We need a remote-controlled tracked carrier that takes supplies out to a casualty and brings the casualty back, both on a stretcher, where an ambulance can't go. Rescue teams and civil protection schools will order it from our catalogue and repair it themselves with hand tools. I expect about 200 a year, and one has to cost us less than €10,000 to build, battery included.

It should carry 150 kg at 8 km/h, run three hours on level ground per charge, and get up short banks of 20 degrees fully loaded. If the radio link drops or somebody hits the stop, it must stop and hold itself on that bank. The fields are soft, so keep the average ground pressure under 20 kPa loaded, and give it 140 mm of clearance under the body. It works in rain (IP43). Our customers already own 48 V chargers.

The stretchers have poles of 30 to 40 mm, 530 to 590 mm apart, and are longer than the machine can be. A loaded one mustn't slide off in a hard stop. The operator has to see ahead at night, over the casualty. People will grab or lean on whatever stands highest, so it must take 400 N at the top. For the van, the machine can be 1.05 m wide, 1.35 m long and 650 mm high when packed, and 165 kg at most.

The designer's answer:

**What the bank and the field ask for**

I budget 130 kg for the machine, but welded steel tends to come in heavy, so I size everything at 150 kg, or 300 kg loaded. On 20 degrees that pulls back with 300 × 9.81 × sin 20° = 1,010 N. Soft ground at a rolling resistance of 0.1 adds about 280 N. A sprocket of 12 teeth at 60 mm pitch has an effective radius of 12 × 60 / 2π = 115 mm, so each side needs 1,290 × 0.115 / 2 = 74 N·m.

For the field, two tracks 110 mm wide with 840 mm between end axles give 2,943 N / 0.185 m² = 15.9 kPa. The tracks stand 708 mm apart, so the contact length is 1.19 times the gauge, short enough to skid-steer.

On the level, 294 N of rolling drag at 2.2 m/s is 650 W, or about 810 W from the battery at 80% efficiency. Brake coils, radio, fan and lamp take up to 24 V × 4 A = 96 W more. A 48 V, 60 Ah pack holds 2,880 Wh, which is 3.2 hours.

**Getting torque down to a low sprocket**

Each side gets a 1.5 kW, 3,000 rpm motor. A 12:1 gearbox and a 15 to 20 tooth chain make 16:1, which gives 188 rpm and 8.1 km/h. The motor's 4.8 N·m becomes 4.8 × 16 × 0.92 = 70 N·m rated, and 140 N·m at peak. The bank therefore runs slightly above rating and at about half the peak, which suits short climbs only. At the peak the gearbox delivers 140 × 15/20 = 105 N·m and is rated for 120.

The simple layout is a gearbox straight on the sprocket shaft. That shaft is only 135 mm above the ground, so 110 mm motors would hang down to 80 mm in the middle of the belly. The chain lets the motors sit at 250 mm, above a floor at 178 mm. Between the hull's sides only two welded cases, each about 82 mm wide inside, reach down to 78 mm, shaped as skids.

In-line gearboxes lose on width. Two motors with brakes take 376 mm of the 422 mm between the gearboxes' mounting faces, which leaves 46 mm for two gearboxes. Right-angle gearboxes let the motors lie lengthwise.

At peak the chain pulls 140 / 0.0406 = 3,450 N on a wheel that overhangs the inner bearing by 66 mm. The 30 mm shaft sees 229 N·m of bending, or 86 MPa. The inner flange bearing carries about 5.4 kN from the chain alone, roughly half the static rating of a 30 mm insert; track tension and weight come on top.

A spring-applied 8 N·m brake on each motor's tail holds 8 × 16 = 128 N·m at the sprocket. The bank needs 58. The stop button breaks the supply to the main contactor's coil and to both brakes directly; on loss of the link the control board does the same, once it has heard nothing valid for 0.5 s. At full speed that is 1.1 m of travel before the brakes set.

**Tracks held on both sides**

Cantilevered axles would make track changes quick. But half the loaded weight on one roller is 1,470 N at 59 mm from the wall, and the 2.28 mm hull side would have to take 87 N·m of bending. So a side frame of folded channel and 19 mm square tube stands outside each track, and axles and drive shaft are carried at both ends. To change a track, the frame is unbolted, dropped 31 mm and pulled off; the fender stays on.

Rollers and idlers are turned aluminium, two discs on a nave, open between so that mud falls through. The sprocket's teeth are laser-cut 450 HB steel between two turned PA6 rims. Two draw screws move each idler 20 mm out to tension and 30 mm back to slacken. There is no recoil spring, so a stone caught in the track loads axle and belt directly; how hard is still to be worked out.

**A hull bought by the sheet**

An aluminium hull would be lighter, but I expect 150 kg against 165 allowed, and the cost limit matters more. The hull is mostly S355 sheet of 1.9 to 2.3 mm, laser-cut, folded and welded, with crossmembers of the same square tube as the side frames. At 200 a year this needs jigs but no moulds or casting patterns. Covers are flat 3 mm aluminium, bolted down over foam. The bumper sits above the front curve of the tracks, which reach 15 mm ahead of it and so meet a bank first.

**Holding a stretcher**

Straps are cheap but slow with cold hands, and six separate screw clamps mean six screws to wind down. I use one turning tube on each side, with three jaws pinned to it and one screw that closes all three. Folding hooks, each with its own clamping lever, catch the poles from inside.

With 3 N·m on the knob, the M10 screw pulls about 1,450 N at 31 mm from the tube's axis. That gives 45 N·m, or about 390 N at each jaw. Pads and jaws then press on the poles with at least 1,470 + 6 × 390 = 3,810 N, and at a friction of 0.35 they hold 1,330 N. A stop at 0.8 g asks 1,180 N. By weight alone they would hold 515 N and the stretcher would slide. The screw locks itself, so a knock can't open the jaws.

**Seeing over the casualty**

Lamp, camera, stop button and aerials need height, and the stretcher must run through whatever carries them. A hoop of 25.4 × 2 mm tube does this. The camera looks out 336 mm above the pads. Leaning on the top with 400 N puts 192 N·m at the pivot. Each leg takes half, and 96 N·m on a section modulus of 798 mm³ is 120 MPa in S355. Two 12 mm pins lock the hoop through solid journals, at about 3.8 kN on each shear face. With the pins out it folds down onto the rails.

**Power, air and cables**

The pack lies under the front hatch. It feeds a 125 A fuse, an isolator reached through the deck, the contactor and both motor controllers in 16 mm² cable. A fan at the tail draws air through a filter under a hood and blows it past the drives and out beside the controllers. The hoop's four cables run in one braid down the right leg, through a guarded gap under the fender and into a gland.

**Putting it together and getting back in**

Hull, side frames and hoop are welded and coated first. Electrics and drives go in from above, shafts and sprockets from the side, then fenders, hoop and clamps, then wheels, tracks and side frames, and last the battery and covers. The deck splits under the hoop's lower bar, so both halves lift out with hoop and clamps in place.

To tension a chain, both decks come off, four bolts are eased and two jack screws lift the drive. Three bolts are reached through plugged holes in the hull's side. The fourth lies behind chain and sprocket and is turned from inside. That is slower than I'd like, but needs only hand tools.

**Check against the brief**

- Payload 150 kg: met for the posts. All of it on one saddle, 15 mm beside its 60 mm wide post, makes 1,470 × 15 / (60 × 4.76² / 6) = 97 MPa. The deck frame under them has yet to be worked out.
- Speed: 8.1 km/h at the motor's rated 3,000 rpm, with next to no margin; to be tested under load.
- Three hours: 3.2 calculated, a thin margin; to be tested. Three hours take 94% of the pack's rating, so if age or cold costs more than 6%, it needs a bigger pack.
- 20 degree bank: met for short climbs, 74 N·m against 140 peak. A long climb could overheat the motors. Grip of tan 20° = 0.36 on wet grass is to be tested.
- Stop and hold: met on torque, 128 against 58 N·m per side; link loss to be tested. A hand release left locked open defeats its brake; a switch must sense that, and isn't in the model yet.
- Ground pressure: met, 15.9 kPa average against 20.
- Clearance 140 mm: missed. There is 159 mm between the chain cases, but 78 under them and 76 under the hull's sides. Reaching 140 takes axles 140 − 76 = 64 mm higher on wheels 128 mm larger across, with fewer rollers, new belts and gearing and more weight. The tracks have only 47 mm of room under the crossmembers, so the deck rises by at least 128 − 47 = 81 mm, and the hoop must fold lower, or the packed height goes from 580 to about 660 mm, over the van's 650. Would the buyer rather accept the low strips beside the tracks?
- IP43: to be tested. The air intake opens 222 mm above the ground, so deep water is out of bounds.
- 48 V charging: open. It suits lithium chargers of up to 10 A whose plug fits the socket; the isolator must be on. The buyer has to tell us the voltage, current and plug of the customers' chargers.
- Stretcher: poles met on paper, though the jaws meet a 30 mm pole at 530 mm only after about 38° of their 40°, which is to be tried; staying on in a hard stop missed, as only friction holds a loaded one lengthwise. Below 1,180 / 3,810 = 0.31, which wet pads may not reach, it slides. A strap at each end, from its frame to the hull, must hold it, and that costs the crew some time.
- Night view: to be tested. At pad height a stretcher already hides the ground out to 759 / 336 = 2.3 times its reach from the camera, and a casualty hides more, so it may take a second camera on the bumper.
- 400 N at the top: met for the tube, 120 MPa, or 240 if one leg takes it all, against a yield of 355. The thin sheet under the hoop's feet is to be worked out and tested.
- Van: met at 920 of 1,050 mm wide over the ends of the drive shafts, 1,158 of 1,350 mm long with the idlers fully out, and about 580 of 650 mm high, both with the hoop folded.
- 165 kg: to be weighed; 130 budgeted, 150 expected.
- €10,000: not costed; battery, drives and welding must be priced before release. Sheet work without moulds, a steel hull and bought drives serve it.
- Repair with hand tools: met for tracks, chains, wheels and battery, though the battery means ten hatch screws. Wheel bearings are pressed in and need a press, so the catalogue must list rollers and idlers as spares with their bearings fitted.

**What comes next**

Neither of these changes is in the model that follows.

1. Work out how the stretcher is tied down lengthwise: what a strap can catch on the customers' stretchers, and where it hooks to the hull without chafing on the fenders. Then pull-test it wet. This holds up the release.
2. Get the buyer's answer on clearance. This holds up the release too, as it may mean new running gear, a higher hull and a changed hoop.

design.py (build123d, millimetres) builds the pieces and their assembly, and ends with product, the parts list, where each made piece names the folder of its shop programs. Part 1 of 4:

FILE: design.py
"""Tracked logistics and evacuation robot. x runs across, y from the bumper (near) to the hoop (far), z up."""

import math

from build123d import *


# Stock
GA18, GA16, GA14, GA13, GA12, GA11 = 1.21, 1.52, 1.9, 2.28, 2.66, 3.04  # sheet gauges
PLATE, THICK_PLATE = 4.76, 9.53
BOX, BOX_WALL, BOX_R = 19.05, 1.5, 2  # square tube of the frames
PIPE, HOOP_WALL, RAIL_WALL = 25.4, 2, 1.5
RUBBER, SQUEEZE = 3, 0.5  # pads, and how far lock nuts press the tray's dampers
GASKET, GASKET_GAP, SPACER_D = 4.5, 3, 10  # closed-cell foam, which spacers let the covers squeeze by a third
GASKET_HOLE, WASHER_T = SPACER_D - 0.4, 1.6
CLEAR = {3: 3.4, 4: 4.5, 5: 5.5, 6: 6.6, 8: 9, 10: 11, 14: 15.5}  # ISO 273 clearance holes
SIDES = (-1, 1)

# Tracks
TRACK_X, TRACK_W = 354, 110
TRACK_PITCH, TRACK_LINKS, STAR_TEETH = 60, 40, 12
WHEEL_R, CARCASS = 110, 14
RIB_H, RIB_ROOT, RIB_TIP, RIB_PAIRS, RIB_GAP = 11, 11, 6, 60, 17
LUG_H, LUG_W, LUG_ROOT, LUG_TIP, LUG_R = 18, 26, 28, 12, 5  # drive lugs
GAP_MOUTH, GAP_ROOT, GAP_R, TOOTH_R = 30, 22, 8, 2  # the star's gaps: a tooth bears at the lug's root, and the next lug swings in freely
WHEELBASE = (TRACK_LINKS - STAR_TEETH) * TRACK_PITCH / 2
AXLE_Z = WHEEL_R + CARCASS + RIB_H
DRIVE_Y = 400
IDLER_Y = DRIVE_Y - WHEELBASE

# Wheels
ROLLER_R, WHEEL_W, GROOVE_W, GROOVE_DEPTH, WHEEL_EDGE = 70, 70, 30, 20, 2
ROLLER_YS = [IDLER_Y + k * WHEELBASE / 4 for k in (1, 2, 3)]
ROLLER_Z = AXLE_Z - WHEEL_R + ROLLER_R
NAVE_W, TYRE_T, ROLLER_NAVE_R, IDLER_NAVE_R = 44, 5, 30, 48  # rollers and idlers are two discs on a nave, open between them so that mud falls through
WHEEL_HOLES, IDLER_HOLE_D, IDLER_HOLE_R, ROLLER_HOLE_D, ROLLER_HOLE_R = 7, 50, 75, 28, 46
AXLE_D, BALL_OD, BALL_W, BALL_RING = 20, 47, 14, 28.6  # bearing 6204-2RS
WHEEL_BORE = BALL_OD - 0.03  # P7: the outer rings turn with the wheel, whose aluminium outgrows them when warm
CLIP_T, CLIP_GROOVE_W, CLIP_GROOVE_D = 1.75, 1.85, 49.5  # DIN 472, 47
SHAFT_PLAY, AXLE_THREAD, AXLE_DRILLED, AXLE_CHAMFER, SHAFT_CHAMFER = 0.02, 22, 27, 1, 1.5
SPACER_BORE, SLIDE_PLAY = 20.4, 0.3
IDLER_SLOT, FLAT_L, DRAW_GROOVE = 15, 4, 2.5  # the idler axle's flats bear in the slots and key the draw blocks
TAKE_UP, SLACKEN = 20, 30  # the idler's travel: for a stretched track, and to take it off
DRAW_BAR, DRAW_DROP, DRAW_END = 22.225, 13, 12  # the draw blocks: square bar, from axle bolt down to draw screw, and beyond each
DRAW_Z, DRAW_LUG_Y, DRAW_LUG_W, DRAW_LUG_H = AXLE_Z - DRAW_DROP, IDLER_Y - 45, 24, 33
HUB_D, HUB_L, HUB_NOSE, HUB_FLANGE_D, HUB_FLANGE_T, HUB_BOLT_R, HUB_SET_Z = 48, 50, 4, 92, 10, 37, 42
RIM_BORE, RIM_BOLT_R, RIM_W, RIM_RECESS, RIM_WEB = 136, 79, (WHEEL_W - THICK_PLATE) / 2, 194, 18
MUD_HOLE_D, MUD_HOLE_R = 18, 87  # the lugs press mud out sideways through the rims

# Hull
HULL_X, NOSE_Y, TAIL_Y, DECK_Z = 295, -440, 495, 338
BELLY_Z, CHIN_Z, CHIN_Y = 178, 203, -372
INSIDE_X, FLOOR_Z, UNDER_Z = HULL_X - GA13, BELLY_Z + GA14, DECK_Z - GA14
CROSS_YS, CROSS_Z = (NOSE_Y + BOX / 2, -60, TAIL_Y - GA14 - BOX / 2), UNDER_Z - BOX / 2
INSERT_D, INSERT_L, INSERT_MOUTH = 15.875, 26, 6  # threaded ends of the crossmembers
BUMPER_L, BUMPER_Y, BUMPER_Z = 910, -550.5, 278.5
BRACE_D, BRACE_HULL, BRACE_BUMPER = 6.35, (218, NOSE_Y, 325), (50, BUMPER_Y + BOX / 2, 282)
PILOT_AT, BREATHER_AT = (-40, 280), (14, 284)  # x and z on the nose
CASE_X = 211  # inner wall of the chain case and face of the gearbox
KEEL_Z = 78
CASE_PATH = [(160, BELLY_Z), (375, KEEL_Z), (432, KEEL_Z), (481, 127), (481, BELLY_Z)]  # a skid of 25 degrees ahead and 45 astern
CASE_MID, CASE_MOUTH, M20_HOLE = (INSIDE_X + CASE_X) / 2, 266, 20.3
CASE_LEDGE, MOUTH_R = 19, 8  # the floor runs on beside the case's mouth and stiffens the hull's side over the drive bearing
DRAIN_HOLE, DRAIN_UP = 16.2, 20  # the drain is in the far slope, where the keel shields its plug
SKID_X, SKID_YS, SKID_MITRE = 80, (CHIN_Y + 4, TAIL_Y - 6), 60  # under the belly
GUSSET_L, GUSSET_H, GUSSET_YS = 110, 30, (NOSE_Y + 4, TAIL_Y - 6)  # under the end crossmembers, in line with nose and tail
TOW_AT, TOW_HOLE, TOW_R = (TAIL_Y + 14, 250), 20, 25  # eyes in the hull's sides

# Side frames
BEAM_X = 2 * TRACK_X - HULL_X
BEAM_LOW, BEAM_TOP, BEAM_FLANGE, BEAM_END = 76, 157, 22, 310
POST_X = BEAM_X + GA13 + BOX / 2
STRUT_YS = (-245, 212)
VENT_HOLE, VENT_HOLE_Z, WEEP_Z, HEAD_HOLE, RIVET_HOLE, RIVET_HEAD = 4, 15, 8, 13.5, 7, 1
BAR_TOP = DECK_Z - RIVET_HEAD
FRAME_DROP, PAD_TOP = 31, 198  # unbolted, a side frame drops clear of the fender's skirt and pulls off
SPAN = BEAM_X - HULL_X
DRAW_X = SPAN / 2 + GA13 + DRAW_BAR / 2

# Fenders, deck and hatch
FENDER_IN, FENDER_OUT, SKIRT = 275, 439, 25
KNEE_YS, SLOPE_RUN, SLOPE_DROP = (-480, 497), 65, 47
FENDER_SCREWS = [(285, y) for y in (-300, -160, 60, 230, 450)]
EDGE_SCREW_YS = [-411 + 162 * k for k in range(6)]
SKIRT_HOLE, SKIRT_HOLES = 15, [(y, CROSS_Z - DECK_Z) for y in CROSS_YS]  # the side frame's screws come out here
FENDER_Z, COVER_Z = DECK_Z + GA14, DECK_Z + GASKET_GAP
COVER_TOP, LAP, SCREW_EDGE, CLINCH_HOLE = COVER_Z + GA11, 17, 8.5, 8.7
HATCH_W, HATCH_L, HATCH_Y = 452, 315, -227.5
DECK_X, DECK_NEAR, DECK_STEP, DECK_TONGUE_X, DECK_FAR = 274, -50, 393, 202, 470
DECK_NOTCH, SEAM_Y, SEAM_GAP, SEAM_SCREW_Y, BRIDGE_W = 6, 352, 2, 21, 60  # the deck clears the clamps and parts under the hoop
HATCH_SCREWS = [(x, HATCH_Y + s * (HATCH_L / 2 - SCREW_EDGE)) for x in (-155, 0, 155) for s in SIDES] + [(s * (HATCH_W / 2 - SCREW_EDGE), HATCH_Y + y) for s in SIDES for y in (-60, 60)]
DECK_SCREWS = [(x, DECK_NEAR + SCREW_EDGE) for x in (-155, 0, 155)] + [(s * (DECK_X - SCREW_EDGE), y) for s in SIDES for y in (DECK_NOTCH + SCREW_EDGE, 160, SEAM_Y - SEAM_SCREW_Y)]
TAIL_SCREWS = [(x, DECK_FAR - SCREW_EDGE) for x in (-155, 0, 155)] + [(s * (DECK_X - SCREW_EDGE), SEAM_Y + SEAM_SCREW_Y) for s in SIDES]
SEAM_SCREWS = [(x, SEAM_Y - SEAM_SCREW_Y) for x in (-234, -78, 78, 234)]
BRIDGE_SCREWS = [(x, SEAM_Y + SEAM_SCREW_Y) for x in (-171, -57, 57, 171)]
VENT_X, VENT_Y, VENT_L, VENT_W = 107, 225, 118, 30
VENT_SCREWS = [(x, y) for x in (-37, 37) for y in (-61, 61)]
BAFFLE_W, BAFFLE_L, BAFFLE_TROUGH, BAFFLE_DEPTH = 128, 140, 84, 20
WELL_W, WELL_L, WELL_WALL, WELL_H = 58, 100, 9, 25
PULL_Y, PULL_W, PULL_L, PULL_T = -268, 92, 152, 2
DISH_W, DISH_L, DISH_DEPTH, DISH_R, POCKET_W, PULL_R = 72, 124, 10, 10, 66, 7
PULL_POCKETS = [(24, 70), (-42, 34)]  # y and length, on each side of the grip bar
PULL_SCREWS = [(x, y) for x in (-36, 0, 36) for y in (-69, 69)]

# Stretcher clamps
STATION_YS = (-397, -67, 403)  # near faces of the posts
HEAD_SIDES = (-1, -1, 1)  # the posts' screws go in from the near or the far side
RAIL_X, RAIL_Z, RAIL_NEAR, RAIL_FAR = 292, 400, -520, 453
GRIP, GRIP_L, GRIP_DEPTH, GRIP_R, GRIP_BORE, RAIL_BORE, PIN_D = 31.75, 30, 24, 4, 25.7, 26, 5  # the raw tube turns in its saddles with 0.6 of play
POST_TOE, POST_HEEL = 207, 316
POST_SCREWS = [(236, 357), (299, 350)]
SADDLE_IN, SADDLE_OUT, SADDLE_LOW, SADDLE_TOP, SADDLE_T = -54, 20, -18, 20, 25.4  # from the rail's axis
HOOK_PIVOT, HOOK_HOLE, HOOK_EYE, HOOK_EYE_D = (-45, -9), 6.2, (-44, 72), 5
HOOK_LEAN, HOOK_FOLD = 12.5, 119.6  # a hook is set against the pole, or folded below the pads for loading and under a cloth bed
PAD_X, PAD_L = -20, 62
JAW_OPEN, JAW_SHUT, JAW_PLAY, JAW_SHOULDER = 25, 40, 1.2, 12  # the two rows of jaws grip a spread stretcher between them: poles of 30 to 40, 530 to 590 apart
STOP_R, STOP_ANGLE = 23.5, 210  # shoulder screw in the jaw's curved slot
STOP_AT = (STOP_R * math.cos(math.radians(STOP_ANGLE)), STOP_R * math.sin(math.radians(STOP_ANGLE)))
SADDLE_SCREWS = [(-45, 11), STOP_AT]
CRANK_R, CRANK_ANGLE, CRANK_BOSS = 32, 262.5, 13  # a screw at the far saddle draws this crank and shuts the jaws
CRANK_AT = (CRANK_R * math.cos(math.radians(CRANK_ANGLE)), CRANK_R * math.sin(math.radians(CRANK_ANGLE)))
BARREL_D, BARREL_HOLE, BARREL_END, BARREL_REACH = 15.875, 16, 7, SADDLE_T / 2 + JAW_PLAY + THICK_PLATE + 1  # its nut, from the screw's axis
SWIVEL_AT, SWIVEL_D, SWIVEL_BORE, SWIVEL_SEAT, HORN_R, HORN_HOLE, HORN_TILT = (56, -17), 19.05, 19.2, 7, 15, 17, 12  # its thrust bearing
SLEEVE_D, SLEEVE_L, CLOSER_L, CLOSER_PITCH, CLOSER_PLAY = 14, 10, 100, 1.5, 0.2
SADDLE_YS = [y + PLATE + SADDLE_T / 2 for y in STATION_YS]
JAW_YS = [y + PLATE + SADDLE_T + JAW_PLAY for y in STATION_YS]
RAIL_PIN_YS = [RAIL_NEAR + GRIP_DEPTH / 2] + [y + THICK_PLATE / 2 for y in JAW_YS]

# Hoop
HOOP_X, HOOP_H, HOOP_R, HOOP_LEAN, HOOP_FOLD = 396, 498, 57, 16, 97
BLOCK_X, BLOCK_W, BLOCK_L, BLOCK_H, BLOCK_TOP, BLOCK_BORE = 294, 34, 47, 19, 13.3, 26  # right over the hull's side
BLOCK_SCREWS = [(x, y) for x in (-11, 11) for y in (-18, 18)]
JOURNAL_L, JOURNAL_LIP, JOURNAL_BORE = 56, 3, 21  # the hoop is solid where the lock pins pass
FOOT_IN, FOOT_OUT, FOOT_W, FOOT_H, FOOT_SCREW_X, FOOT_SCREW_Y = 277, 372, 72, 43, 358, 21
PIVOT_Y, PIVOT_Z = SEAM_Y, FENDER_Z + GA12 + BLOCK_H
LOCK_D, LOCK_GRIP, LOCK_TIP, LOCK_HOLE, STOP_LUG_X = 12, 60, 12.5, 12.2, BLOCK_X + BLOCK_W / 2 + 0.6
TOP_Y, TOP_Z = PIVOT_Y + HOOP_H * math.sin(math.radians(HOOP_LEAN)), PIVOT_Z + HOOP_H * math.cos(math.radians(HOOP_LEAN))
CABLE_HOLE, CABLE_BORE, CABLE_TOP_X, CABLE_LEG_H, CLIP_SCREW_Z = 13, 10, 158, 66, 13
BRACKET_W, BRACKET_DROP, BRACKET_SHELF, TONGUE_W, TONGUE_L = 216, 22, 30, 50, 62
SHELF_Z = TOP_Z - PIPE / 2 - BRACKET_DROP
LAMP_W, LAMP_D, LAMP_H, LAMP_SCREW_X = 200, 40, 32, 90
CAMERA_W, CAMERA_D, CAMERA_H, CAMERA_DROP, CAMERA_SCREW_X, LENS_D = 46, 34, 28, 47, 17, 20
STOP_Y, STOP_Z, STOP_BOX, STOP_BOX_H, STOP_GUARD_H = TOP_Y + 42, 792, 68, 53, 30  # the stop button, behind the lamp
STOP_SCREWS = [(x, z) for x in (-29, 29) for z in (-27, -3)]
AERIAL_X, AERIAL_Z = 85, 767  # the aerials stand free beside it
GROMMET_HOLE, GROMMET_D, GROMMET_BORE, GROMMET_FLANGE = 20, 25, 16, 2
GROMMET_AT, GLAND_AT = (396, 418), (422, 320)  # the hoop cable's way into the hull

# Cooling: a fan in the tail blows filtered air along the drives, and it leaves under the fenders, beside the controllers
FAN_AT, FAN_SIZE, FAN_T, FAN_BORE, FAN_HUB, FAN_NUT_HOLE = (0, 276), 80, 38, 76, 38, 5.4
FAN_SCREWS = [(x, z) for x in (-35.75, 35.75) for z in (-35.75, 35.75)]
HOOD_W, HOOD_D, HOOD_H, HOOD_Z, FILTER_T, GRILLE_PITCH, GRILLE_BARS = 140, 36, 100, 222, 10, 10, 7
OUTLET_AT, OUTLET_L, OUTLET_H = (50, 314), 80, 32
GUARD_W, GUARD_D, GUARD_L = 46, 35, 116  # channels keep what the tracks throw up off the outlets and the hoop's cable

# Drives
SHAFT_D, SHAFT_IN, SHAFT_L = 30, 243, 217
KEY_W, KEY_H, KEY_SEAT, KEY_TOP = 8, 7, 4, 18.3  # DIN 6885 on a 30 shaft
UNIT_L, UNIT_W, UNIT_BOLTS, UNIT_FLANGE, UNIT_HUB, UNIT_MID, UNIT_TOP = 148, 80, 117, 14, 31, 18, 40.2  # UCFL206
UNIT_SEAT, UNIT_RING, UNIT_INNER_L, UNIT_OUTER_L = 62, 39.7, 38.1, 19
SEAL_OD, SEAL_W, SEAL_SEAT = 47, 7, 7.5  # DIN 3760, 30 x 47 x 7
CARRIER_T, CARRIER_R, CARRIER_EAR, CARRIER_BORE = 19, 34, 14, SHAFT_D + 2  # a setting sleeve in its bore centres shaft and seal while the bearing is bolted
SPIGOT_D, SPIGOT_H, SPIGOT_HOLE = 56, 2, 56.3  # locates the carrier in the hull's side
CHAIN_PITCH, CHAIN_ROLLER, CHAIN_LINKS, CHAIN_CENTRES = 12.7, 8.51, 42, 155.2  # ISO 606, 08B-1
WHEEL_TEETH, PINION_TEETH, TOOTH_W, CHAIN_HUB_L, CHAIN_SET_Z = 20, 15, 7.2, 28, 14
CHAIN_X = SHAFT_IN + TOOTH_W / 2
HUB_X = TRACK_X - THICK_PLATE / 2 - HUB_FLANGE_T - HUB_NOSE
HUB_SPACER_D, HUB_SPACER_BORE, HUB_SPACER_L, SHAFT_SLOT = 34.925, SHAFT_D + 0.4, 31.5, 40  # the spacer shuts the sprocket in between the rings of its two bearings
SHAFT_KEYS = [(15.5, 25), (HUB_X + HUB_L / 2 - SHAFT_IN, 45)]  # middle, from the inner end, and length
MOTOR_Z = 250
CHAIN_ANGLE = 180 - math.degrees(math.asin((MOTOR_Z - AXLE_Z) / CHAIN_CENTRES))
GEAR_Y = DRIVE_Y + CHAIN_CENTRES * math.cos(math.radians(CHAIN_ANGLE))
GEAR_RATIO, GEAR_SIZE, GEAR_PILOT, GEAR_BOLT_R, GEAR_ELBOW, GEAR_INLET, GEAR_SHAFT, GEAR_KEY_Z = 12, 90, 80, 50, 110, 75, 20, 25
MOTOR_SIZE, MOTOR_L, MOTOR_PILOT, MOTOR_BOLT_R, MOTOR_FLANGE, MOTOR_SHAFT = 110, 145, 95, 65, 10, 19
MOTOR_X, MOTOR_Y = CASE_X - GEAR_ELBOW, GEAR_Y - GEAR_INLET
BRAKE_D, BRAKE_L, BRAKE_BOLT_R, BRAKE_BORE = 103, 43, 45, 14
RELEASE_R, RELEASE_ANGLE, RELEASE_PIVOT, RELEASE_PULL, RELEASE_BUSH = 100, 35, 30, 14, 12  # the brake's hand lever, which a rope from a knob on the tail pulls
RELEASE_AT = (MOTOR_X + RELEASE_R * math.cos(math.radians(RELEASE_ANGLE)), MOTOR_Z + RELEASE_R * math.sin(math.radians(RELEASE_ANGLE)))
MOUNT_L, MOUNT_H, MOUNT_RISE, MOUNT_DROP, STAND_SHOULDER = 156, 108, 8, 2, 49
HEEL_ROOT, HEEL_TIP, LIMBER = 45, 30, 8  # the stand's heel ties the chain case to the tail; water drains under its cropped corner
MOUNT_Y, MOUNT_Z, MOUNT_NUT_HOLE = 66, 35, 10.5  # the holes centre the weld nuts
OUTER_BOLTS, ACCESS_HOLE = [(-MOUNT_Y, -MOUNT_Z), (-MOUNT_Y, MOUNT_Z), (MOUNT_Y, MOUNT_Z)], 22  # a socket reaches three mount bolts through the hull's side
INNER_BOLT = (MOUNT_Y, -10)  # the fourth lies behind chain and sprocket: it goes in from the drive bay, over the control tray, and rises with the plate
JACK_X, JACK_Y, JACK_L, JACK_LUG = CASE_X - 3.5, 61, 25, 20  # two screws stand on the stand's shoulders, carry the drive and lift it to tension the chain

# Battery and electrics
PACK_W, PACK_L, PACK_H, PACK_Z = 360, 270, 125, FLOOR_Z + GA14 + RUBBER
PACK_POST_X, PACK_POST_D, PACK_BAR_W, PACK_PAD_L, PACK_RAIL, PACK_RIB = 195, 15.875, 44, 300, 24, 40
CUSHION, CUSHION_GAP = 8, 5.4  # foam under the bar, free and squeezed
PACK_BAR_Z = PACK_Z + PACK_H + CUSHION_GAP
PACK_SOCKET = (105, 85, PACK_H + 14)  # mouth of the SB175 socket, on top of the pack
HEAT_CORNERS, HEAT_Z = [(200, -70, 8), (200, -43, 3), (255, -43, 3), (255, 138, 8), (192, 138, 5), (192, 157, 8), (0, 162, 8)], FLOOR_Z + PLATE
HEAT_STUDS = [(s * x, y) for s in SIDES for x, y in ((140, -10), (178, 147))]
DRIVER_X, DRIVER_Y, DRIVER_W, DRIVER_L, DRIVER_H = 208, 45, 90, 150, 45
DRIVER_EARS = [(x, y) for x in (-35, 35) for y in (-82, 82)]
DRIVER_STUDS = {"minus": (0, -60), "plus": (0, -36), "U": (-22, 40), "V": (0, 40), "W": (22, 40)}
DRIVER_SOCKETS = {"hall": (0, 10), "can": (0, -10)}
FUSE_AT, FUSE_EARS, FUSE_STUDS, STUD_BASE_H = (95, -48), [(-47, 0), (47, 0)], [(25, 0), (-25, 0)], 20
BUS_AT, BUS_EARS, BUS_STUDS = (-70, -48), [(-60, 0), (60, 0)], [(39, 0), (13, 0), (-13, 0), (-39, 0)]
RELAY_AT, RELAY_EARS, RELAY_STUDS, RELAY_D, RELAY_H = (0, 95), [(0, -34), (0, 34)], [(0, 14), (0, -14)], 50, 56
EAR_T = 3.5
SWITCH_Z, SWITCH_H, SWITCH_SCREW_Y, SWITCH_STUD_X = 323, 35, 26, 14
STAND_LEG, STAND_FOOT, STAND_ARM = WELL_L / 2 + WELL_WALL + 7, 30, 135
STAND_STUDS = [(x, VENT_Y + STAND_LEG + 17) for x in (-24, 24)]
WINDOW_W, WINDOW_H, WINDOW_R, WINDOW_Z = 48, 96, 10, -72  # the cables' way through the stand's leg
WELL_DRAIN, WELL_HOLE, WELL_PIPE, WELL_PIPE_WALL, WELL_FOOT = (0, VENT_Y - 44), 11, 15.875, 2, FLOOR_Z + RUBBER - SQUEEZE
TRAY_W, TRAY_L, TRAY_Y, TRAY_Z = 360, 104, 396, FLOOR_Z + RUBBER - SQUEEZE + PLATE
TRAY_STUDS = [(x, TRAY_Y + y) for x in (-168, 168) for y in (-40, 40)]
FLOOR_STUDS = HEAT_STUDS + TRAY_STUDS + STAND_STUDS
BOARD_W, BOARD_L, BOARD_T, STANDOFF = 130, 90, 1.6, 10
BOARD_HOLES = [(x, y) for x in (-60, 0, 60) for y in (-40, 40)]
BOARD_PLUGS = {"J1": (-55, 18, 90), "J2": (-22, 35, 0), "J3": (-24, -36, 0), "J4": (16, -36, 0), "J5": (36, -36, 0), "J6": (57, -22, 90), "J7": (40, 35, 0), "J9": (14, 35, 0)}
RADIO_AT, RADIO_EARS, RADIO_H = (120, TRAY_Y - 12), [(-40, 0), (40, 0)], 24
DCDC_AT, DCDC_EARS, DCDC_H = (-118, TRAY_Y + 20), [(-38, 0), (38, 0)], 30
AUX_AT, AUX_EARS, AUX_H = (-118, TRAY_Y - 34), [(-28, 0), (28, 0)], 26
CHARGE_AT = (-120, 275)  # x and z on the tail
TIE_MOUNTS, TIE_BRIDGE, TIE_H = [(-37, 50), (-37, 140), (37, 50), (37, 140)], 13, 7
SIDE_TIES, NOSE_TIE, TAIL_TIE = [(-150, 245), (-298, 245)], (-140, 260), (150, 270)
RADIO_SOCKET, RADIO_JACKS, DCDC_SOCKET_X = (-24, -10), [(-8, 18), (22, 18)], 20
AUX_PITCH, AUX_ROW, AUX_STUD = 10, 10, (13, -9)

UPRIGHT = (Align.CENTER, Align.CENTER, Align.MIN)


def outline(*corners):
    """A polygon; a corner's third number is its radius."""
    with BuildSketch(mode=Mode.PRIVATE) as shape:
        Polygon(*[c[:2] for c in corners], align=None)
        for radius in sorted({c[2] for c in corners if len(c) > 2}):
            fillet([v for v in shape.vertices() if any(c[2:] == (radius,) and math.dist(c[:2], (v.X, v.Y)) < 1e-4 for c in corners)], radius)
    return shape.sketch


def bend_radius(thickness):
    return math.ceil(thickness)


def folded(path, thickness):
    """The section of a bent sheet whose metal lies to the left of the path."""
    points = [Vector(p) for p in path]
    lefts = [(b - a).normalized().rotate(Axis.Z, 90) for a, b in zip(points, points[1:])]
    face, back = [], []
    for point, a, b in zip(points, lefts[:1] + lefts, lefts + lefts[-1:]):
        other, turn = point + (a + b) * (thickness / (1 + a.dot(b))), a.cross(b).Z
        radii = [(bend_radius(thickness) + thickness,), (bend_radius(thickness),)] if abs(turn) > 1e-6 else [(), ()]
        face.append((point.X, point.Y, *radii[turn < 0]))
        back.append((other.X, other.Y, *radii[turn > 0]))
    return outline(*face, *back[::-1])


def holes(diameter, places):
    """Round holes in the open sketch."""
    with Locations(*places):
        Circle(diameter / 2, mode=Mode.SUBTRACT)


def boss(diameter, start, end, places=((0, 0),), plane=Plane.XY, mode=Mode.ADD):
    """Cylinders on the open part, from start to end along the plane's normal."""
    with Locations(*[plane.location * Pos(x, y, min(start, end)) for x, y in places]):
        Cylinder(diameter / 2, abs(end - start), align=UPRIGHT, mode=mode)


def bore(diameter, start, end, places=((0, 0),), plane=Plane.XY):
    boss(diameter, start, end, places, plane, Mode.SUBTRACT)


def block(width, length, start, end, radius=0, places=((0, 0),), plane=Plane.XY, mode=Mode.ADD):
    """Blocks or pockets with rounded corners on the open part."""
    with BuildSketch(plane.offset(start), mode=Mode.PRIVATE) as shape:
        with Locations(*places):
            RectangleRounded(width, length, radius) if radius else Rectangle(width, length)
    extrude(shape.sketch, amount=end - start, mode=mode)


def hexagon(flats, start, end, places=((0, 0),), mode=Mode.ADD):
    with BuildSketch(Plane.XY.offset(start), mode=Mode.PRIVATE) as shape:
        with Locations(*places):
            RegularPolygon(flats / 2, 6, major_radius=False)
    extrude(shape.sketch, amount=end - start, mode=mode)


def turned(*corners, mode=Mode.ADD):
    """A section of (radius, z) corners, revolved about z on the open part."""
    revolve(Plane.XZ * outline(*corners), Axis.Z, mode=mode)


def ring_of(radius, count, start=0):
    return [(radius * math.cos(a), radius * math.sin(a)) for a in (math.radians(start + 360 * k / count) for k in range(count))]


def pair(x, y=0):
    return [(-x, y), (x, y)]


# ---------------------------------------------------------------- hull

def make_hull_floor():
    with BuildPart() as floor:
        path = [(NOSE_Y, UNDER_Z - BOX), (NOSE_Y, CHIN_Z), (CHIN_Y, BELLY_Z), (TAIL_Y, BELLY_Z), (TAIL_Y, UNDER_Z)]
        extrude(Plane.YZ * folded(path, GA14), amount=INSIDE_X, both=True)
        near, far, width = CASE_MOUTH, CASE_PATH[-1][0] - GA11, INSIDE_X - CASE_LEDGE - CASE_X
        block(width, far - near, BELLY_Z, FLOOR_Z, MOUTH_R, pair(CASE_X + width / 2, (near + far) / 2), mode=Mode.SUBTRACT)  # over the chain cases
        bore(6, BELLY_Z, FLOOR_Z, FLOOR_STUDS)
        bore(WELL_HOLE, BELLY_Z, FLOOR_Z, [WELL_DRAIN])
        bore(12.2, -NOSE_Y, -NOSE_Y - GA14, [PILOT_AT, BREATHER_AT], Plane.XZ)
        for diameter, places in ((FAN_NUT_HOLE, around(FAN_AT, FAN_SCREWS)), (M20_HOLE, [CHARGE_AT]), (12.2, pair(*RELEASE_AT))):
            bore(diameter, -TAIL_Y, GA14 - TAIL_Y, places, Plane.XZ)
        with BuildSketch(Plane.XZ.offset(-TAIL_Y)), Locations(FAN_AT):  # the fan's grille
            Circle(FAN_BORE / 2)
            with GridLocations(GRILLE_PITCH, 0, GRILLE_BARS, 1):
                Rectangle(2, FAN_BORE, mode=Mode.SUBTRACT)
        extrude(amount=GA14, mode=Mode.SUBTRACT)
    return floor.part


def running_gear_holes():
    """Idler slot and the bolts of rollers and drive bearing, alike in hull side and track beam."""
    with Locations((IDLER_Y + (SLACKEN - TAKE_UP) / 2, AXLE_Z)):
        RectangleRounded(TAKE_UP + SLACKEN + AXLE_D + SLIDE_PLAY, IDLER_SLOT, 2, mode=Mode.SUBTRACT)
    holes(CLEAR[10], [(y, ROLLER_Z) for y in ROLLER_YS])
    holes(CLEAR[14], [(DRIVE_Y + s * UNIT_BOLTS / 2, AXLE_Z) for s in SIDES])


def make_hull_side():
    horn, (eye_y, eye_z) = BUMPER_Y + BOX / 2, TOW_AT
    with BuildPart() as side:
        with BuildSketch(Plane.YZ):
            add(outline((TAIL_Y, UNDER_Z), (KNEE_YS[0] + 2, UNDER_Z), (horn, BUMPER_Z + 9), (horn, BUMPER_Z - 9), (NOSE_Y - 22, BUMPER_Z - 24, 20),
                        (NOSE_Y - 22, 195, 20), (DRAW_LUG_Y - 10, 178, 10), (DRAW_LUG_Y - 10, 90, 10), (IDLER_Y, BEAM_LOW, 20), (442, BEAM_LOW, 20), (TAIL_Y, 129, 20),
                        (TAIL_Y, eye_z - 2 * TOW_R, 10), (eye_y + TOW_R, eye_z - TOW_R / 2, TOW_R), (eye_y + TOW_R, eye_z + TOW_R / 2, TOW_R), (TAIL_Y, eye_z + 2 * TOW_R, 10)))
            running_gear_holes()
            holes(SPIGOT_HOLE, [(DRIVE_Y, AXLE_Z)])
            holes(TOW_HOLE, [TOW_AT])
            holes(ACCESS_HOLE, around((GEAR_Y, MOTOR_Z), OUTER_BOLTS))
            with Locations(*[(y + WHEELBASE / 8, AXLE_Z - 4) for y in [IDLER_Y + 12] + ROLLER_YS[:2]]):
                SlotOverall(130, 62, mode=Mode.SUBTRACT)  # mud falls out here
            with Locations(OUTLET_AT):
                RectangleRounded(OUTLET_L, OUTLET_H, 8, mode=Mode.SUBTRACT)
            holes(M20_HOLE, [GLAND_AT])
            with Locations(*[(y, UNDER_Z) for y in CROSS_YS[:2]], (CROSS_YS[2], UNDER_Z), (TAIL_Y, UNDER_Z)):
                Rectangle(BOX + 0.2, 2 * BOX, mode=Mode.SUBTRACT)  # the crossmembers lie in these notches
        extrude(amount=GA13)
    return side.part


def deck_outline(inset=0):
    corners = [(HATCH_W / 2, DECK_NEAR), (HATCH_W / 2, DECK_NOTCH), (DECK_X, DECK_NOTCH), (DECK_X, DECK_STEP), (DECK_TONGUE_X, DECK_STEP), (DECK_TONGUE_X, DECK_FAR)]
    half = [(x - inset, y + inset if y < SEAM_Y else y - inset, 8) for x, y in corners]
    return outline(*half, *[(-x, y, r) for x, y, r in half[::-1]])


def hatch_outline(inset=0):
    x, y = HATCH_W / 2 - inset, HATCH_L / 2 - inset
    return outline((x, HATCH_Y - y, 8), (x, HATCH_Y + y, 8), (-x, HATCH_Y + y, 8), (-x, HATCH_Y - y, 8))


FOOT_SCREWS = [(FOOT_SCREW_X, PIVOT_Y + s * FOOT_SCREW_Y) for s in SIDES]
PIVOT_SCREWS = [(BLOCK_X + x, PIVOT_Y + y) for x, y in BLOCK_SCREWS]
FRAME_NUTS = HATCH_SCREWS + DECK_SCREWS + TAIL_SCREWS + [(s * x, y) for s in SIDES for x, y in FENDER_SCREWS + FOOT_SCREWS + PIVOT_SCREWS]


def make_deck_frame():
    with BuildPart() as frame:
        with BuildSketch():
            with Locations((0, (NOSE_Y + TAIL_Y) / 2)):
                Rectangle(2 * HULL_X, TAIL_Y - NOSE_Y)
            with Locations((0, PIVOT_Y)):
                RectangleRounded(2 * FOOT_OUT, FOOT_W, 6)  # wings under the hoop's feet
            add(deck_outline(LAP), mode=Mode.SUBTRACT)
            add(hatch_outline(LAP), mode=Mode.SUBTRACT)
            holes(CLINCH_HOLE, FRAME_NUTS)
        extrude(amount=GA14)
    return frame.part


def square_tube(end, start=0):
    """Frame tube on the open part, along z."""
    block(BOX, BOX, start, end, BOX_R)
    block(BOX - 2 * BOX_WALL, BOX - 2 * BOX_WALL, start, end, BOX_R - BOX_WALL, mode=Mode.SUBTRACT)


def make_crossmember():
    with BuildPart() as tube:
        square_tube(2 * POST_X - BOX)
    return tube.part


def make_gusset():
    with BuildPart() as gusset:
        extrude(outline((0, 0), (0, -GUSSET_H), (8, -GUSSET_H, 5), (GUSSET_L, -4, 2), (GUSSET_L, 0)), amount=GA11 / 2, both=True)
    return gusset.part


SKID_RAMP = BOX * math.tan(math.radians(SKID_MITRE))
SKID_L = SKID_YS[1] - SKID_YS[0] - SKID_RAMP  # along its middle


def make_belly_skid():
    with BuildPart() as skid:
        square_tube(SKID_L + SKID_RAMP, -SKID_RAMP)
        mitres = outline((-BOX, -SKID_RAMP), (BOX, SKID_RAMP), (BOX, SKID_L - SKID_RAMP), (-BOX, SKID_L + SKID_RAMP))
        extrude(Plane.XZ * mitres, amount=BOX, both=True, mode=Mode.INTERSECT)
    return skid.part


def make_nose_tube():
    with BuildPart() as tube:
        square_tube(2 * INSIDE_X)
        bore(VENT_HOLE, 0, BOX, [(0, INSIDE_X)], Plane.YZ)  # vent
    return tube.part


def make_bumper():
    with BuildPart() as tube:
        square_tube(BUMPER_L)
    return tube.part


BRACE_RUN = Vector(BRACE_HULL) - Vector(BRACE_BUMPER)
BRACE_MITRE = BRACE_RUN.get_angle(Vector(0, 1, 0))


def make_bumper_brace():
    lead = BRACE_D * math.tan(math.radians(BRACE_MITRE))
    with BuildPart() as rod:
        boss(BRACE_D, -lead, BRACE_RUN.length + lead)
        mitres = outline((-BRACE_D, -lead), (BRACE_D, lead), (BRACE_D, BRACE_RUN.length + lead), (-BRACE_D, BRACE_RUN.length - lead))
        extrude(Plane.XZ * mitres, amount=BRACE_D, both=True, mode=Mode.INTERSECT)
    return rod.part


def make_tube_insert():
    with BuildPart() as insert:
        boss(INSERT_D, -INSERT_L, 0)
        chamfer(insert.edges().filter_by(GeomType.CIRCLE), 0.5)
        bore(8, -INSERT_L, 0)
        bore(CLEAR[8], -INSERT_MOUTH, 0)  # keeps the thread away from the weld
    return insert.part


DRAIN_FACE = Plane((0, *CASE_PATH[2]), x_dir=(1, 0, 0), z_dir=(0, -1, 1))  # the outside of the far slope, z inward


def make_chain_case():
    ramp = (Vector(0, *CASE_PATH[1]) - Vector(0, *CASE_PATH[0])).normalized()
    with BuildPart() as case:
        extrude(Plane.YZ * folded(CASE_PATH, GA11), amount=(INSIDE_X - CASE_X) / 2, both=True)
        split(bisect_by=Plane((0, *CASE_PATH[0]), z_dir=ramp).offset(GA11 * ramp.Y / -ramp.Z))  # its square edge meets the floor
        bore(DRAIN_HOLE, 0, GA11, [(0, DRAIN_UP)], DRAIN_FACE)
    return case.part


def make_case_wall():
    with BuildPart() as wall:
        extrude(Plane.YZ * outline(CASE_PATH[0], *[(y, z, 4) for y, z in CASE_PATH[1:-1]], CASE_PATH[-1]), amount=GA14)
    return wall.part


def mount_slots(bolts, way):
    """Slots in the open sketch that set the chain's slack; as the drive is lifted, their bolts run up (way 1) or down in them."""
    with Locations(*around((0, way * (MOUNT_RISE - MOUNT_DROP) / 2), bolts)):
        SlotCenterToCenter(MOUNT_RISE + MOUNT_DROP, CLEAR[8], rotation=90, mode=Mode.SUBTRACT)


def make_motor_stand():
    end, notch, low, top = MOUNT_L / 2 + 4, GEAR_SIZE / 2 + 3, FLOOR_Z - MOTOR_Z, UNDER_Z - MOTOR_Z
    tail = TAIL_Y - GA14 - GEAR_Y
    heel = [(tail - LIMBER, low), (tail, low + LIMBER), (tail, low + HEEL_TIP), (end + 30, low + HEEL_ROOT, 10)]
    with BuildPart() as stand:
        with BuildSketch(Plane.YZ):
            add(outline((-end, low), *heel, (end + 36, top), (end + 14, top), (end - 8, STAND_SHOULDER, 5), (notch, STAND_SHOULDER, 5), (notch, -52, 6), (-notch, -52, 6),
                        (-notch, STAND_SHOULDER, 5), (-end, STAND_SHOULDER, 3)))
            holes(MOUNT_NUT_HOLE, OUTER_BOLTS)
            mount_slots([INNER_BOLT], 1)
        extrude(amount=PLATE)
    return stand.part


def make_chain_guard():
    """Shuts the chain off from the cable bay and braces the motor stand."""
    with BuildPart() as guard:
        block(INSIDE_X - CASE_X, 120, 0, -GA14, 3, [(0, 60)], Plane.XZ)
    return guard.part


def make_draw_lug():
    with BuildPart() as lug:
        with BuildSketch(Plane.XZ):
            add(outline((0, -DRAW_LUG_H / 2), (DRAW_LUG_W, -DRAW_LUG_W / 2, 8), (DRAW_LUG_W, DRAW_LUG_W / 2, 8), (0, DRAW_LUG_H / 2)))
            holes(CLEAR[10], [(DRAW_X - SPAN / 2 - GA13, 0)])
        extrude(amount=PLATE)
    return lug.part


def make_post_tab():
    (inner, high), (outer, low) = POST_SCREWS
    with BuildPart() as tab:
        with BuildSketch():
            add(outline(*from_rail((POST_TOE, DECK_Z), (outer + 11, DECK_Z), (outer + 11, low + 10, 11), (inner - 5, high + 13, 11), (POST_TOE, DECK_Z + 6, 3))))
            holes(CLEAR[8], from_rail(*POST_SCREWS))
        extrude(amount=PLATE / 2, both=True)
    return tab.part


def make_post_knee():
    """Carries the near post into the hull's side; the others stand over a crossmember and the motor stand."""
    with BuildPart() as knee:
        extrude(outline((0, 0), (POST_TOE + 5 - INSIDE_X, 0), (POST_TOE + 5 - INSIDE_X, -10, 5), (-10, -110, 5), (0, -110)), amount=GA14 / 2, both=True)
    return knee.part


# ---------------------------------------------------------------- side frames

def make_right_track_beam():
    inner = bend_radius(GA13) + GA13
    with BuildPart() as beam:
        channel = folded([(BEAM_FLANGE, BEAM_TOP), (0, BEAM_TOP), (0, BEAM_LOW), (BEAM_FLANGE, BEAM_LOW)], GA13)
        extrude(Plane.XZ.offset(-BEAM_END) * channel, amount=BEAM_END - DRAW_LUG_Y + 10)
        low, high, end = BEAM_LOW + inner + 2, BEAM_TOP - inner - 2, CROSS_YS[2] + BOX / 2 + 4
        pad = outline((BEAM_END, low), (end - 40, low, 20), (end, AXLE_Z - 20, 20), (end, 205, 6), (end - 30, 205, 6), (end - 60, PAD_TOP, 20), (BEAM_END + 55, PAD_TOP, 20), (BEAM_END + 6, high, 3), (BEAM_END, high))
        extrude(Plane.YZ * pad, amount=GA13)  # carries the outer drive bearing
        with BuildSketch(Plane.YZ):
            Rectangle(4 * TAIL_Y, 4 * DECK_Z)
            running_gear_holes()
            with Locations((DRIVE_Y, AXLE_Z + FRAME_DROP / 2)):
                SlotCenterToCenter(FRAME_DROP, SHAFT_SLOT, rotation=90, mode=Mode.SUBTRACT)
        extrude(amount=BEAM_FLANGE, mode=Mode.INTERSECT)
    return beam.part


def make_left_track_beam():
    with BuildPart() as beam:
        add(make_right_track_beam())
        mirror(about=Plane.YZ, mode=Mode.REPLACE)
    return beam.part


def make_side_post():
    with BuildPart() as post:
        square_tube(BAR_TOP - BEAM_TOP)
        bore(CLEAR[8], -BOX, 0, [(0, CROSS_Z - BEAM_TOP)], Plane.YZ)
        bore(HEAD_HOLE, 0, BOX, [(0, CROSS_Z - BEAM_TOP)], Plane.YZ)  # the screw's head passes the outer wall
        bore(VENT_HOLE, -BOX, 0, [(0, WEEP_Z)], Plane.YZ)  # water that gets in there runs out above the weld
    return post.part


def make_side_strut():
    with BuildPart() as strut:
        square_tube(BAR_TOP - BOX - BEAM_TOP)
        bore(VENT_HOLE, -BOX, 0, [(0, VENT_HOLE_Z)], Plane.YZ)  # vent
    return strut.part


def top_bar(bay):
    start, end = CROSS_YS[bay] + BOX / 2, CROSS_YS[bay + 1] - BOX / 2
    with BuildPart() as bar:
        square_tube(end - start)
        bore(RIVET_HOLE, 0, BOX, [(0, y - start) for y in EDGE_SCREW_YS if start < y < end], Plane.XZ)
    return bar.part


def make_near_top_bar():
    return top_bar(0)


def make_far_top_bar():
    return top_bar(1)


# ---------------------------------------------------------------- covers

def make_right_fender():
    near, far = KNEE_YS
    path = [(near - SLOPE_RUN, -SLOPE_DROP), (near, 0), (far, 0), (far + SLOPE_RUN, -SLOPE_DROP)]
    radius, relief = bend_radius(GA14), 1
    edge = FENDER_OUT - radius
    mitre = (SKIRT - radius) * math.tan(math.atan2(SLOPE_DROP, SLOPE_RUN) / 2)
    with BuildPart() as fender:
        extrude(Plane.YZ.offset(FENDER_IN) * folded(path, GA14), amount=edge - FENDER_IN)
        for a, b in zip(path, path[1:]):  # a skirt hangs from each of the three faces; the welds that shut their mitres are left out
            run = Vector(0, *b) - Vector(0, *a)
            face = Plane((edge, *a), x_dir=run, z_dir=(1, 0, 0))
            with BuildSketch(Plane(face.origin, x_dir=(-1, 0, 0), z_dir=run).offset(relief)):
                with Locations((0, -radius)):
                    Circle(radius + GA14)
                    Circle(radius, mode=Mode.SUBTRACT)
                    Rectangle(SKIRT, SKIRT, align=(Align.MAX, Align.MIN), mode=Mode.INTERSECT)
            extrude(amount=run.length - 2 * relief)
            leg = outline((relief, -radius), (relief + mitre, -SKIRT), (run.length - relief - mitre, -SKIRT), (run.length - relief, -radius))
            extrude(face.offset(radius) * leg, amount=GA14)
        block(2 * (POST_HEEL + 2 - FENDER_IN), 2 * PLATE + 8, 0, GA14, 2, [(FENDER_IN, y + PLATE + 1) for y in STATION_YS], mode=Mode.SUBTRACT)
        bore(CLEAR[6], 0, GA14, FENDER_SCREWS + FOOT_SCREWS + PIVOT_SCREWS)
        bore(CLEAR[5], 0, GA14, [(POST_X, y) for y in EDGE_SCREW_YS])
        bore(SKIRT_HOLE, FENDER_OUT, FENDER_OUT + GA14, SKIRT_HOLES, Plane.YZ)
        bore(GROMMET_HOLE, 0, GA14, [GROMMET_AT])
    return fender.part


def make_left_fender():
    with BuildPart() as fender:
        add(make_right_fender())
        boss(GROMMET_HOLE, 0, GA14, [GROMMET_AT])  # no cable on this side
        mirror(about=Plane.YZ, mode=Mode.REPLACE)
    return fender.part


def make_deck():
    with BuildPart() as deck:
        with BuildSketch():
            add(deck_outline())
            with Locations((0, SEAM_Y - SEAM_GAP / 2)):
                Rectangle(2 * HULL_X, TAIL_Y, align=(Align.CENTER, Align.MIN), mode=Mode.SUBTRACT)
            holes(CLEAR[6], DECK_SCREWS + SEAM_SCREWS + [(s * VENT_X + x, VENT_Y + y) for s in SIDES for x, y in VENT_SCREWS])
            with Locations(*pair(VENT_X, VENT_Y)):
                SlotOverall(VENT_L, VENT_W, mode=Mode.SUBTRACT)
            with Locations((0, VENT_Y)):
                RectangleRounded(WELL_W, WELL_L, 14, mode=Mode.SUBTRACT)
        extrude(amount=GA11)
    return deck.part


def make_tail_deck():
    with BuildPart() as deck:
        with BuildSketch():
            add(deck_outline())
            with Locations((0, SEAM_Y + SEAM_GAP / 2)):
                Rectangle(2 * HULL_X, TAIL_Y, align=(Align.CENTER, Align.MIN), mode=Mode.INTERSECT)
            holes(CLEAR[6], TAIL_SCREWS + BRIDGE_SCREWS)
        extrude(amount=GA11)
    return deck.part


def seam_strip(inset, hole, thickness):
    with BuildPart() as strip:
        with BuildSketch():
            add(deck_outline(inset))
            with Locations((0, SEAM_Y)):
                Rectangle(2 * HULL_X, BRIDGE_W, mode=Mode.INTERSECT)
            holes(hole, SEAM_SCREWS + BRIDGE_SCREWS)
        extrude(amount=thickness)
    return strip.part


def make_deck_bridge():
    """Hangs from the tail deck and carries the seal under the seam."""
    return seam_strip(LAP + 1, CLINCH_HOLE, GA11)


def make_bridge_gasket():
    """Its ends press on the deck's gasket."""
    return seam_strip(LAP - 0.5, GASKET_HOLE, GASKET)


def make_hatch():
    with BuildPart() as hatch:
        with BuildSketch():
            add(hatch_outline())
            holes(CLEAR[6], HATCH_SCREWS)
            holes(CLEAR[4], [(x, PULL_Y + y) for x, y in PULL_SCREWS])
            with Locations((0, PULL_Y)):
                RectangleRounded(DISH_W + 1, DISH_L + 1, DISH_R, mode=Mode.SUBTRACT)
        extrude(amount=GA11)
    return hatch.part


def gasket(shape, screws):
    with BuildPart() as seal:
        with BuildSketch():
            add(shape())
            add(shape(LAP), mode=Mode.SUBTRACT)
            holes(GASKET_HOLE, screws)
        extrude(amount=GASKET)
    return seal.part


def make_deck_gasket():
    return gasket(deck_outline, DECK_SCREWS + TAIL_SCREWS)


def make_hatch_gasket():
    return gasket(hatch_outline, HATCH_SCREWS)


def make_hatch_pull():
    with BuildPart() as pull:
        block(PULL_W, PULL_L, 0, PULL_T, PULL_R)
        block(DISH_W, DISH_L, -DISH_DEPTH, 0, DISH_R)
        for y, length in PULL_POCKETS:
            block(POCKET_W, length, PULL_T - DISH_DEPTH, PULL_T, PULL_R, [(0, y)], mode=Mode.SUBTRACT)
        bore(CLEAR[4], 0, PULL_T, PULL_SCREWS)
    return pull.part


def make_vent_baffle():
    with BuildPart() as baffle:
        half = [(BAFFLE_TROUGH / 2, -BAFFLE_DEPTH - GA16), (BAFFLE_TROUGH / 2, -GA16), (BAFFLE_L / 2, -GA16)]
        extrude(Plane.YZ * folded([(-y, z) for y, z in half[::-1]] + half, GA16), amount=BAFFLE_W / 2, both=True)
        bore(CLEAR[6], -GA16, 0, VENT_SCREWS)
    return baffle.part


def make_vent_filter():
    with BuildPart() as foam:
        block(BAFFLE_W, BAFFLE_TROUGH - 8, -BAFFLE_DEPTH, 0, 3)
    return foam.part


# ---------------------------------------------------------------- running gear

def wheel_section(radius, floor):
    """One tread of a wheel, from the lugs' groove outward."""
    return [(floor, GROOVE_W / 2), (radius, GROOVE_W / 2), (radius, WHEEL_W / 2 - WHEEL_EDGE), (radius - WHEEL_EDGE, WHEEL_W / 2)]


def wheel_body(radius, nave):
    half = wheel_section(radius, nave) + [(radius - TYRE_T, WHEEL_W / 2), (radius - TYRE_T, NAVE_W / 2), (WHEEL_BORE / 2 + 0.5, NAVE_W / 2), (WHEEL_BORE / 2, NAVE_W / 2 - 0.5)]
    turned(*half, *[(r, -z) for r, z in half[::-1]])
    for s in SIDES:
        bore(CLIP_GROOVE_D, s * (NAVE_W / 2 - BALL_W), s * (NAVE_W / 2 - BALL_W - CLIP_GROOVE_W))


def make_roller():
    with BuildPart() as roller:
        wheel_body(ROLLER_R, ROLLER_NAVE_R)
        bore(ROLLER_HOLE_D, -WHEEL_W, WHEEL_W, ring_of(ROLLER_HOLE_R, WHEEL_HOLES))
    return roller.part


def make_idler():
    with BuildPart() as idler:
        wheel_body(WHEEL_R, IDLER_NAVE_R)
        bore(IDLER_HOLE_D, -WHEEL_W, WHEEL_W, ring_of(IDLER_HOLE_R, WHEEL_HOLES))
    return idler.part


ROLLER_AXLE_L = SPAN - 0.4  # a little short, so that its bolts clamp spacers and inner rings

def axle_body(length):
    boss(AXLE_D - SHAFT_PLAY, -length / 2, length / 2)
    for s in SIDES:
        end, r = s * length / 2, (AXLE_D - SHAFT_PLAY) / 2
        turned((r - AXLE_CHAMFER, end), (r + AXLE_CHAMFER, end), (r + AXLE_CHAMFER, end - 2 * s * AXLE_CHAMFER), mode=Mode.SUBTRACT)
        bore(10, end, end - s * AXLE_THREAD)
        bore(8.5, end, end - s * AXLE_DRILLED)


def make_roller_axle():
    with BuildPart() as axle:
        axle_body(ROLLER_AXLE_L)
    return axle.part


def make_idler_axle():
    with BuildPart() as axle:
        axle_body(ROLLER_AXLE_L + 2 * FLAT_L)
        for s in SIDES:
            block(AXLE_D, AXLE_D, s * ROLLER_AXLE_L / 2, s * ROLLER_AXLE_L, places=pair((IDLER_SLOT - SLIDE_PLAY + AXLE_D) / 2), mode=Mode.SUBTRACT)
    return axle.part


def make_draw_block():
    """The idler's bolt clamps it, and with it the slotted wall, against the axle's spacer."""
    with BuildPart() as slider:
        block(DRAW_BAR, DRAW_BAR, 0, DRAW_DROP + 2 * DRAW_END)
        bore(10, -DRAW_BAR, DRAW_BAR, [(0, DRAW_END)], Plane.XZ)
        bore(CLEAR[10], -DRAW_BAR, DRAW_BAR, [(0, DRAW_END + DRAW_DROP)], Plane.YZ)
        block(DRAW_BAR, IDLER_SLOT, DRAW_BAR / 2 - DRAW_GROOVE, DRAW_BAR / 2, 0, [(0, DRAW_END + DRAW_DROP)], Plane.YZ, Mode.SUBTRACT)
    return slider.part


def spacer(length, outside=PIPE, inside=SPACER_BORE):
    with BuildPart() as sleeve:
        Cylinder(outside / 2, length)
        Hole(inside / 2)
    return sleeve.part


def make_bearing_spacer():
    return spacer(NAVE_W - 2 * BALL_W)


def make_roller_spacer():
    return spacer((SPAN - NAVE_W) / 2)


def make_hub_spacer():
    return spacer(HUB_SPACER_L, HUB_SPACER_D, HUB_SPACER_BORE)


def make_drive_shaft():
    with BuildPart() as shaft:
        boss(SHAFT_D - SHAFT_PLAY, 0, SHAFT_L)
        chamfer(shaft.edges().filter_by(GeomType.CIRCLE), SHAFT_CHAMFER)
        with BuildSketch(Plane.YZ.offset(SHAFT_D / 2 - KEY_SEAT)):
            for z, length in SHAFT_KEYS:
                with Locations((0, z)):
                    SlotOverall(length, KEY_W, rotation=90)
        extrude(amount=KEY_H, mode=Mode.SUBTRACT)
    return shaft.part


def make_sprocket_hub():
    r, flange, seat = HUB_D / 2, HUB_FLANGE_D / 2, HUB_NOSE + HUB_FLANGE_T
    with BuildPart() as hub:
        turned((SHAFT_D / 2, 0.5), (SHAFT_D / 2 + 0.5, 0), (r, 0), (r, HUB_NOSE), (flange, HUB_NOSE), (flange, seat), (r, seat), (r, HUB_L - 1), (r - 1, HUB_L), (SHAFT_D / 2 + 0.5, HUB_L), (SHAFT_D / 2, HUB_L - 0.5))
        block(KEY_TOP, KEY_W, 0, HUB_L, places=[(KEY_TOP / 2, 0)], mode=Mode.SUBTRACT)
        bore(10, HUB_NOSE, seat, ring_of(HUB_BOLT_R, 4, 45))
        bore(6, 0, r, [(0, HUB_SET_Z)], Plane.YZ)
    return hub.part


def make_sprocket_star():
    root = WHEEL_R - GROOVE_DEPTH
    gap = outline((WHEEL_R, -GAP_MOUTH / 2), (root, -GAP_ROOT / 2, GAP_R), (root, GAP_ROOT / 2, GAP_R), (WHEEL_R, GAP_MOUTH / 2))
    with BuildPart() as star:
        with BuildSketch() as teeth:
            Circle(WHEEL_R)
            with PolarLocations(0, STAR_TEETH):
                add(gap, mode=Mode.SUBTRACT)
            fillet([v for v in teeth.edges().filter_by(GeomType.LINE).vertices() if math.hypot(v.X, v.Y) > WHEEL_R - 1], TOOTH_R)
            holes(HUB_D + 0.8, [(0, 0)])
            holes(CLEAR[10], ring_of(HUB_BOLT_R, 4, 45))
            holes(7, ring_of(RIM_BOLT_R, 4, 45))
            for k in range(4):
                SlotArc(CenterArc((0, 0), 60, 90 * k - 18, 36, mode=Mode.PRIVATE), 32, mode=Mode.SUBTRACT)
        extrude(amount=THICK_PLATE / 2, both=True)
    return star.part


RIM_STEP = (GROOVE_W - THICK_PLATE) / 2


def make_sprocket_rim():
    with BuildPart() as rim:
        turned((RIM_BORE / 2, 0), (WHEEL_R - GROOVE_DEPTH, 0), *[(r, z - THICK_PLATE / 2) for r, z in wheel_section(WHEEL_R, WHEEL_R - GROOVE_DEPTH)], (RIM_RECESS / 2, RIM_W), (RIM_RECESS / 2, RIM_WEB), (RIM_BORE / 2, RIM_WEB))
        bore(CLEAR[6], 0, RIM_WEB, ring_of(RIM_BOLT_R, 4, 45))
        bore(MUD_HOLE_D, 0, RIM_WEB, ring_of(MUD_HOLE_R, STAR_TEETH))
    return rim.part


def oval(radius, ear, spacing):
    """The outline of a two-bolt flange, its bolts on y."""
    lean = math.asin((radius - ear) / (spacing / 2))
    x, y = radius / math.cos(lean), radius / math.sin(lean)
    return outline((x, 0, radius), (0, y, ear), (-x, 0, radius), (0, -y, ear))


UNIT_HOLES = [(0, s * UNIT_BOLTS / 2) for s in SIDES]


def make_seal_carrier():
    floor = SPIGOT_H - SEAL_SEAT
    with BuildPart() as carrier:
        extrude(oval(CARRIER_R, CARRIER_EAR, UNIT_BOLTS), amount=-CARRIER_T)
        boss(SPIGOT_D, 0, SPIGOT_H)
        bore(CARRIER_BORE, -CARRIER_T, 0)
        turned((0, SPIGOT_H), (SEAL_OD / 2 + 0.5, SPIGOT_H), (SEAL_OD / 2, SPIGOT_H - 0.5), (SEAL_OD / 2, floor), (0, floor), mode=Mode.SUBTRACT)
        bore(14, -CARRIER_T, 0, UNIT_HOLES)
    return carrier.part


def make_motor_plate():
    with BuildPart() as plate:
        with BuildSketch(Plane.YZ):
            RectangleRounded(MOUNT_L, MOUNT_H, 8)
            holes(GEAR_PILOT + 0.4, [(0, 0)])
            with Locations((-MOUNT_L / 2, 0)):
                RectangleRounded(48, 30, 10, mode=Mode.SUBTRACT)
            holes(CLEAR[8], ring_of(GEAR_BOLT_R, 4, 45))
            mount_slots(OUTER_BOLTS, -1)
            holes(MOUNT_NUT_HOLE, [INNER_BOLT])
        extrude(amount=PLATE)
    return plate.part


def make_jack_lug():
    with BuildPart() as lug:
        block(JACK_LUG, JACK_LUG, 0, THICK_PLATE, 3)
        bore(6, 0, THICK_PLATE)
    return lug.part


# ---------------------------------------------------------------- stretcher clamps, each about the rail's axis

def from_rail(*corners):
    return [(c[0] - RAIL_X, c[1] - RAIL_Z, *c[2:]) for c in corners]


def make_clamp_post():
    top = RAIL_Z + SADDLE_TOP
    with BuildPart() as post:
        with BuildSketch():
            add(outline(*from_rail((POST_TOE, DECK_Z), (POST_HEEL, DECK_Z), (POST_HEEL, DECK_Z + 6, 3), (298, 373, 8), (311, 388, 8), (311, top, 8), (238, top, 3), (238, 377, 10), (POST_TOE, DECK_Z + 6, 3))))
            holes(PIPE + 1.1, [(0, 0)])
            holes(CLEAR[8], from_rail(*POST_SCREWS))
            holes(CLEAR[6], SADDLE_SCREWS + [HOOK_PIVOT])
        extrude(amount=PLATE / 2, both=True)
    return post.part


def saddle_outline():
    return outline((SADDLE_IN, SADDLE_LOW, 2), (SADDLE_OUT, SADDLE_LOW, 2), (SADDLE_OUT, SADDLE_TOP, 2), (SADDLE_IN, SADDLE_TOP, 2))


def screw_saddle_outline():
    x, z = SWIVEL_AT
    with BuildSketch(mode=Mode.PRIVATE) as shape:
        add(outline((SADDLE_IN, SADDLE_LOW, 2), (SADDLE_OUT - 8, SADDLE_LOW, 2), (SADDLE_OUT, -9, 7), (x, -9), (x, z + HORN_R), (SADDLE_OUT, 10, 7), (SADDLE_OUT, SADDLE_TOP, 2), (SADDLE_IN, SADDLE_TOP, 2)))
        with Locations(SWIVEL_AT):
            Circle(HORN_R)
        fillet(shape.vertices().sort_by_distance((x - HORN_R, -9))[0], 7)
    return shape.sketch


def saddle_body(shape):
    extrude(shape, amount=SADDLE_T / 2, both=True)
    bore(RAIL_BORE, -SADDLE_T, SADDLE_T)
    bore(6, -SADDLE_T, SADDLE_T, SADDLE_SCREWS + [HOOK_PIVOT])


def make_saddle():
    with BuildPart() as saddle:
        saddle_body(saddle_outline())
    return saddle.part


HORN_AXIS = Plane((*SWIVEL_AT, 0), x_dir=(0, 0, 1), z_dir=Vector(1, 0).rotate(Axis.Z, HORN_TILT))


def make_screw_saddle():
    """The far saddle, whose horn holds the closing screw's swivel."""
    with BuildPart() as saddle:
        saddle_body(screw_saddle_outline())
        bore(SWIVEL_BORE, -SADDLE_T, SADDLE_T, [SWIVEL_AT])
        bore(HORN_HOLE, -HORN_R - 6, HORN_R + 1, plane=HORN_AXIS)
    return saddle.part


def make_swivel():
    with BuildPart() as swivel:
        boss(SWIVEL_D, 0, SADDLE_T)
        bore(10.2, -SWIVEL_D, SWIVEL_D, [(0, SADDLE_T / 2)], Plane.YZ)
        bore(SLEEVE_D + 1, SWIVEL_SEAT, SWIVEL_D, [(0, SADDLE_T / 2)], Plane.YZ)
    return swivel.part


def make_barrel_nut():
    with BuildPart() as nut:
        boss(BARREL_D, 0, BARREL_END + BARREL_REACH)
        bore(10, -BARREL_D, BARREL_D, [(0, BARREL_END)], Plane.YZ)
    return nut.part


def make_saddle_pad():
    with BuildPart() as pad:
        block(PAD_L, SADDLE_T - 1, 0, RUBBER, 2)
    return pad.part
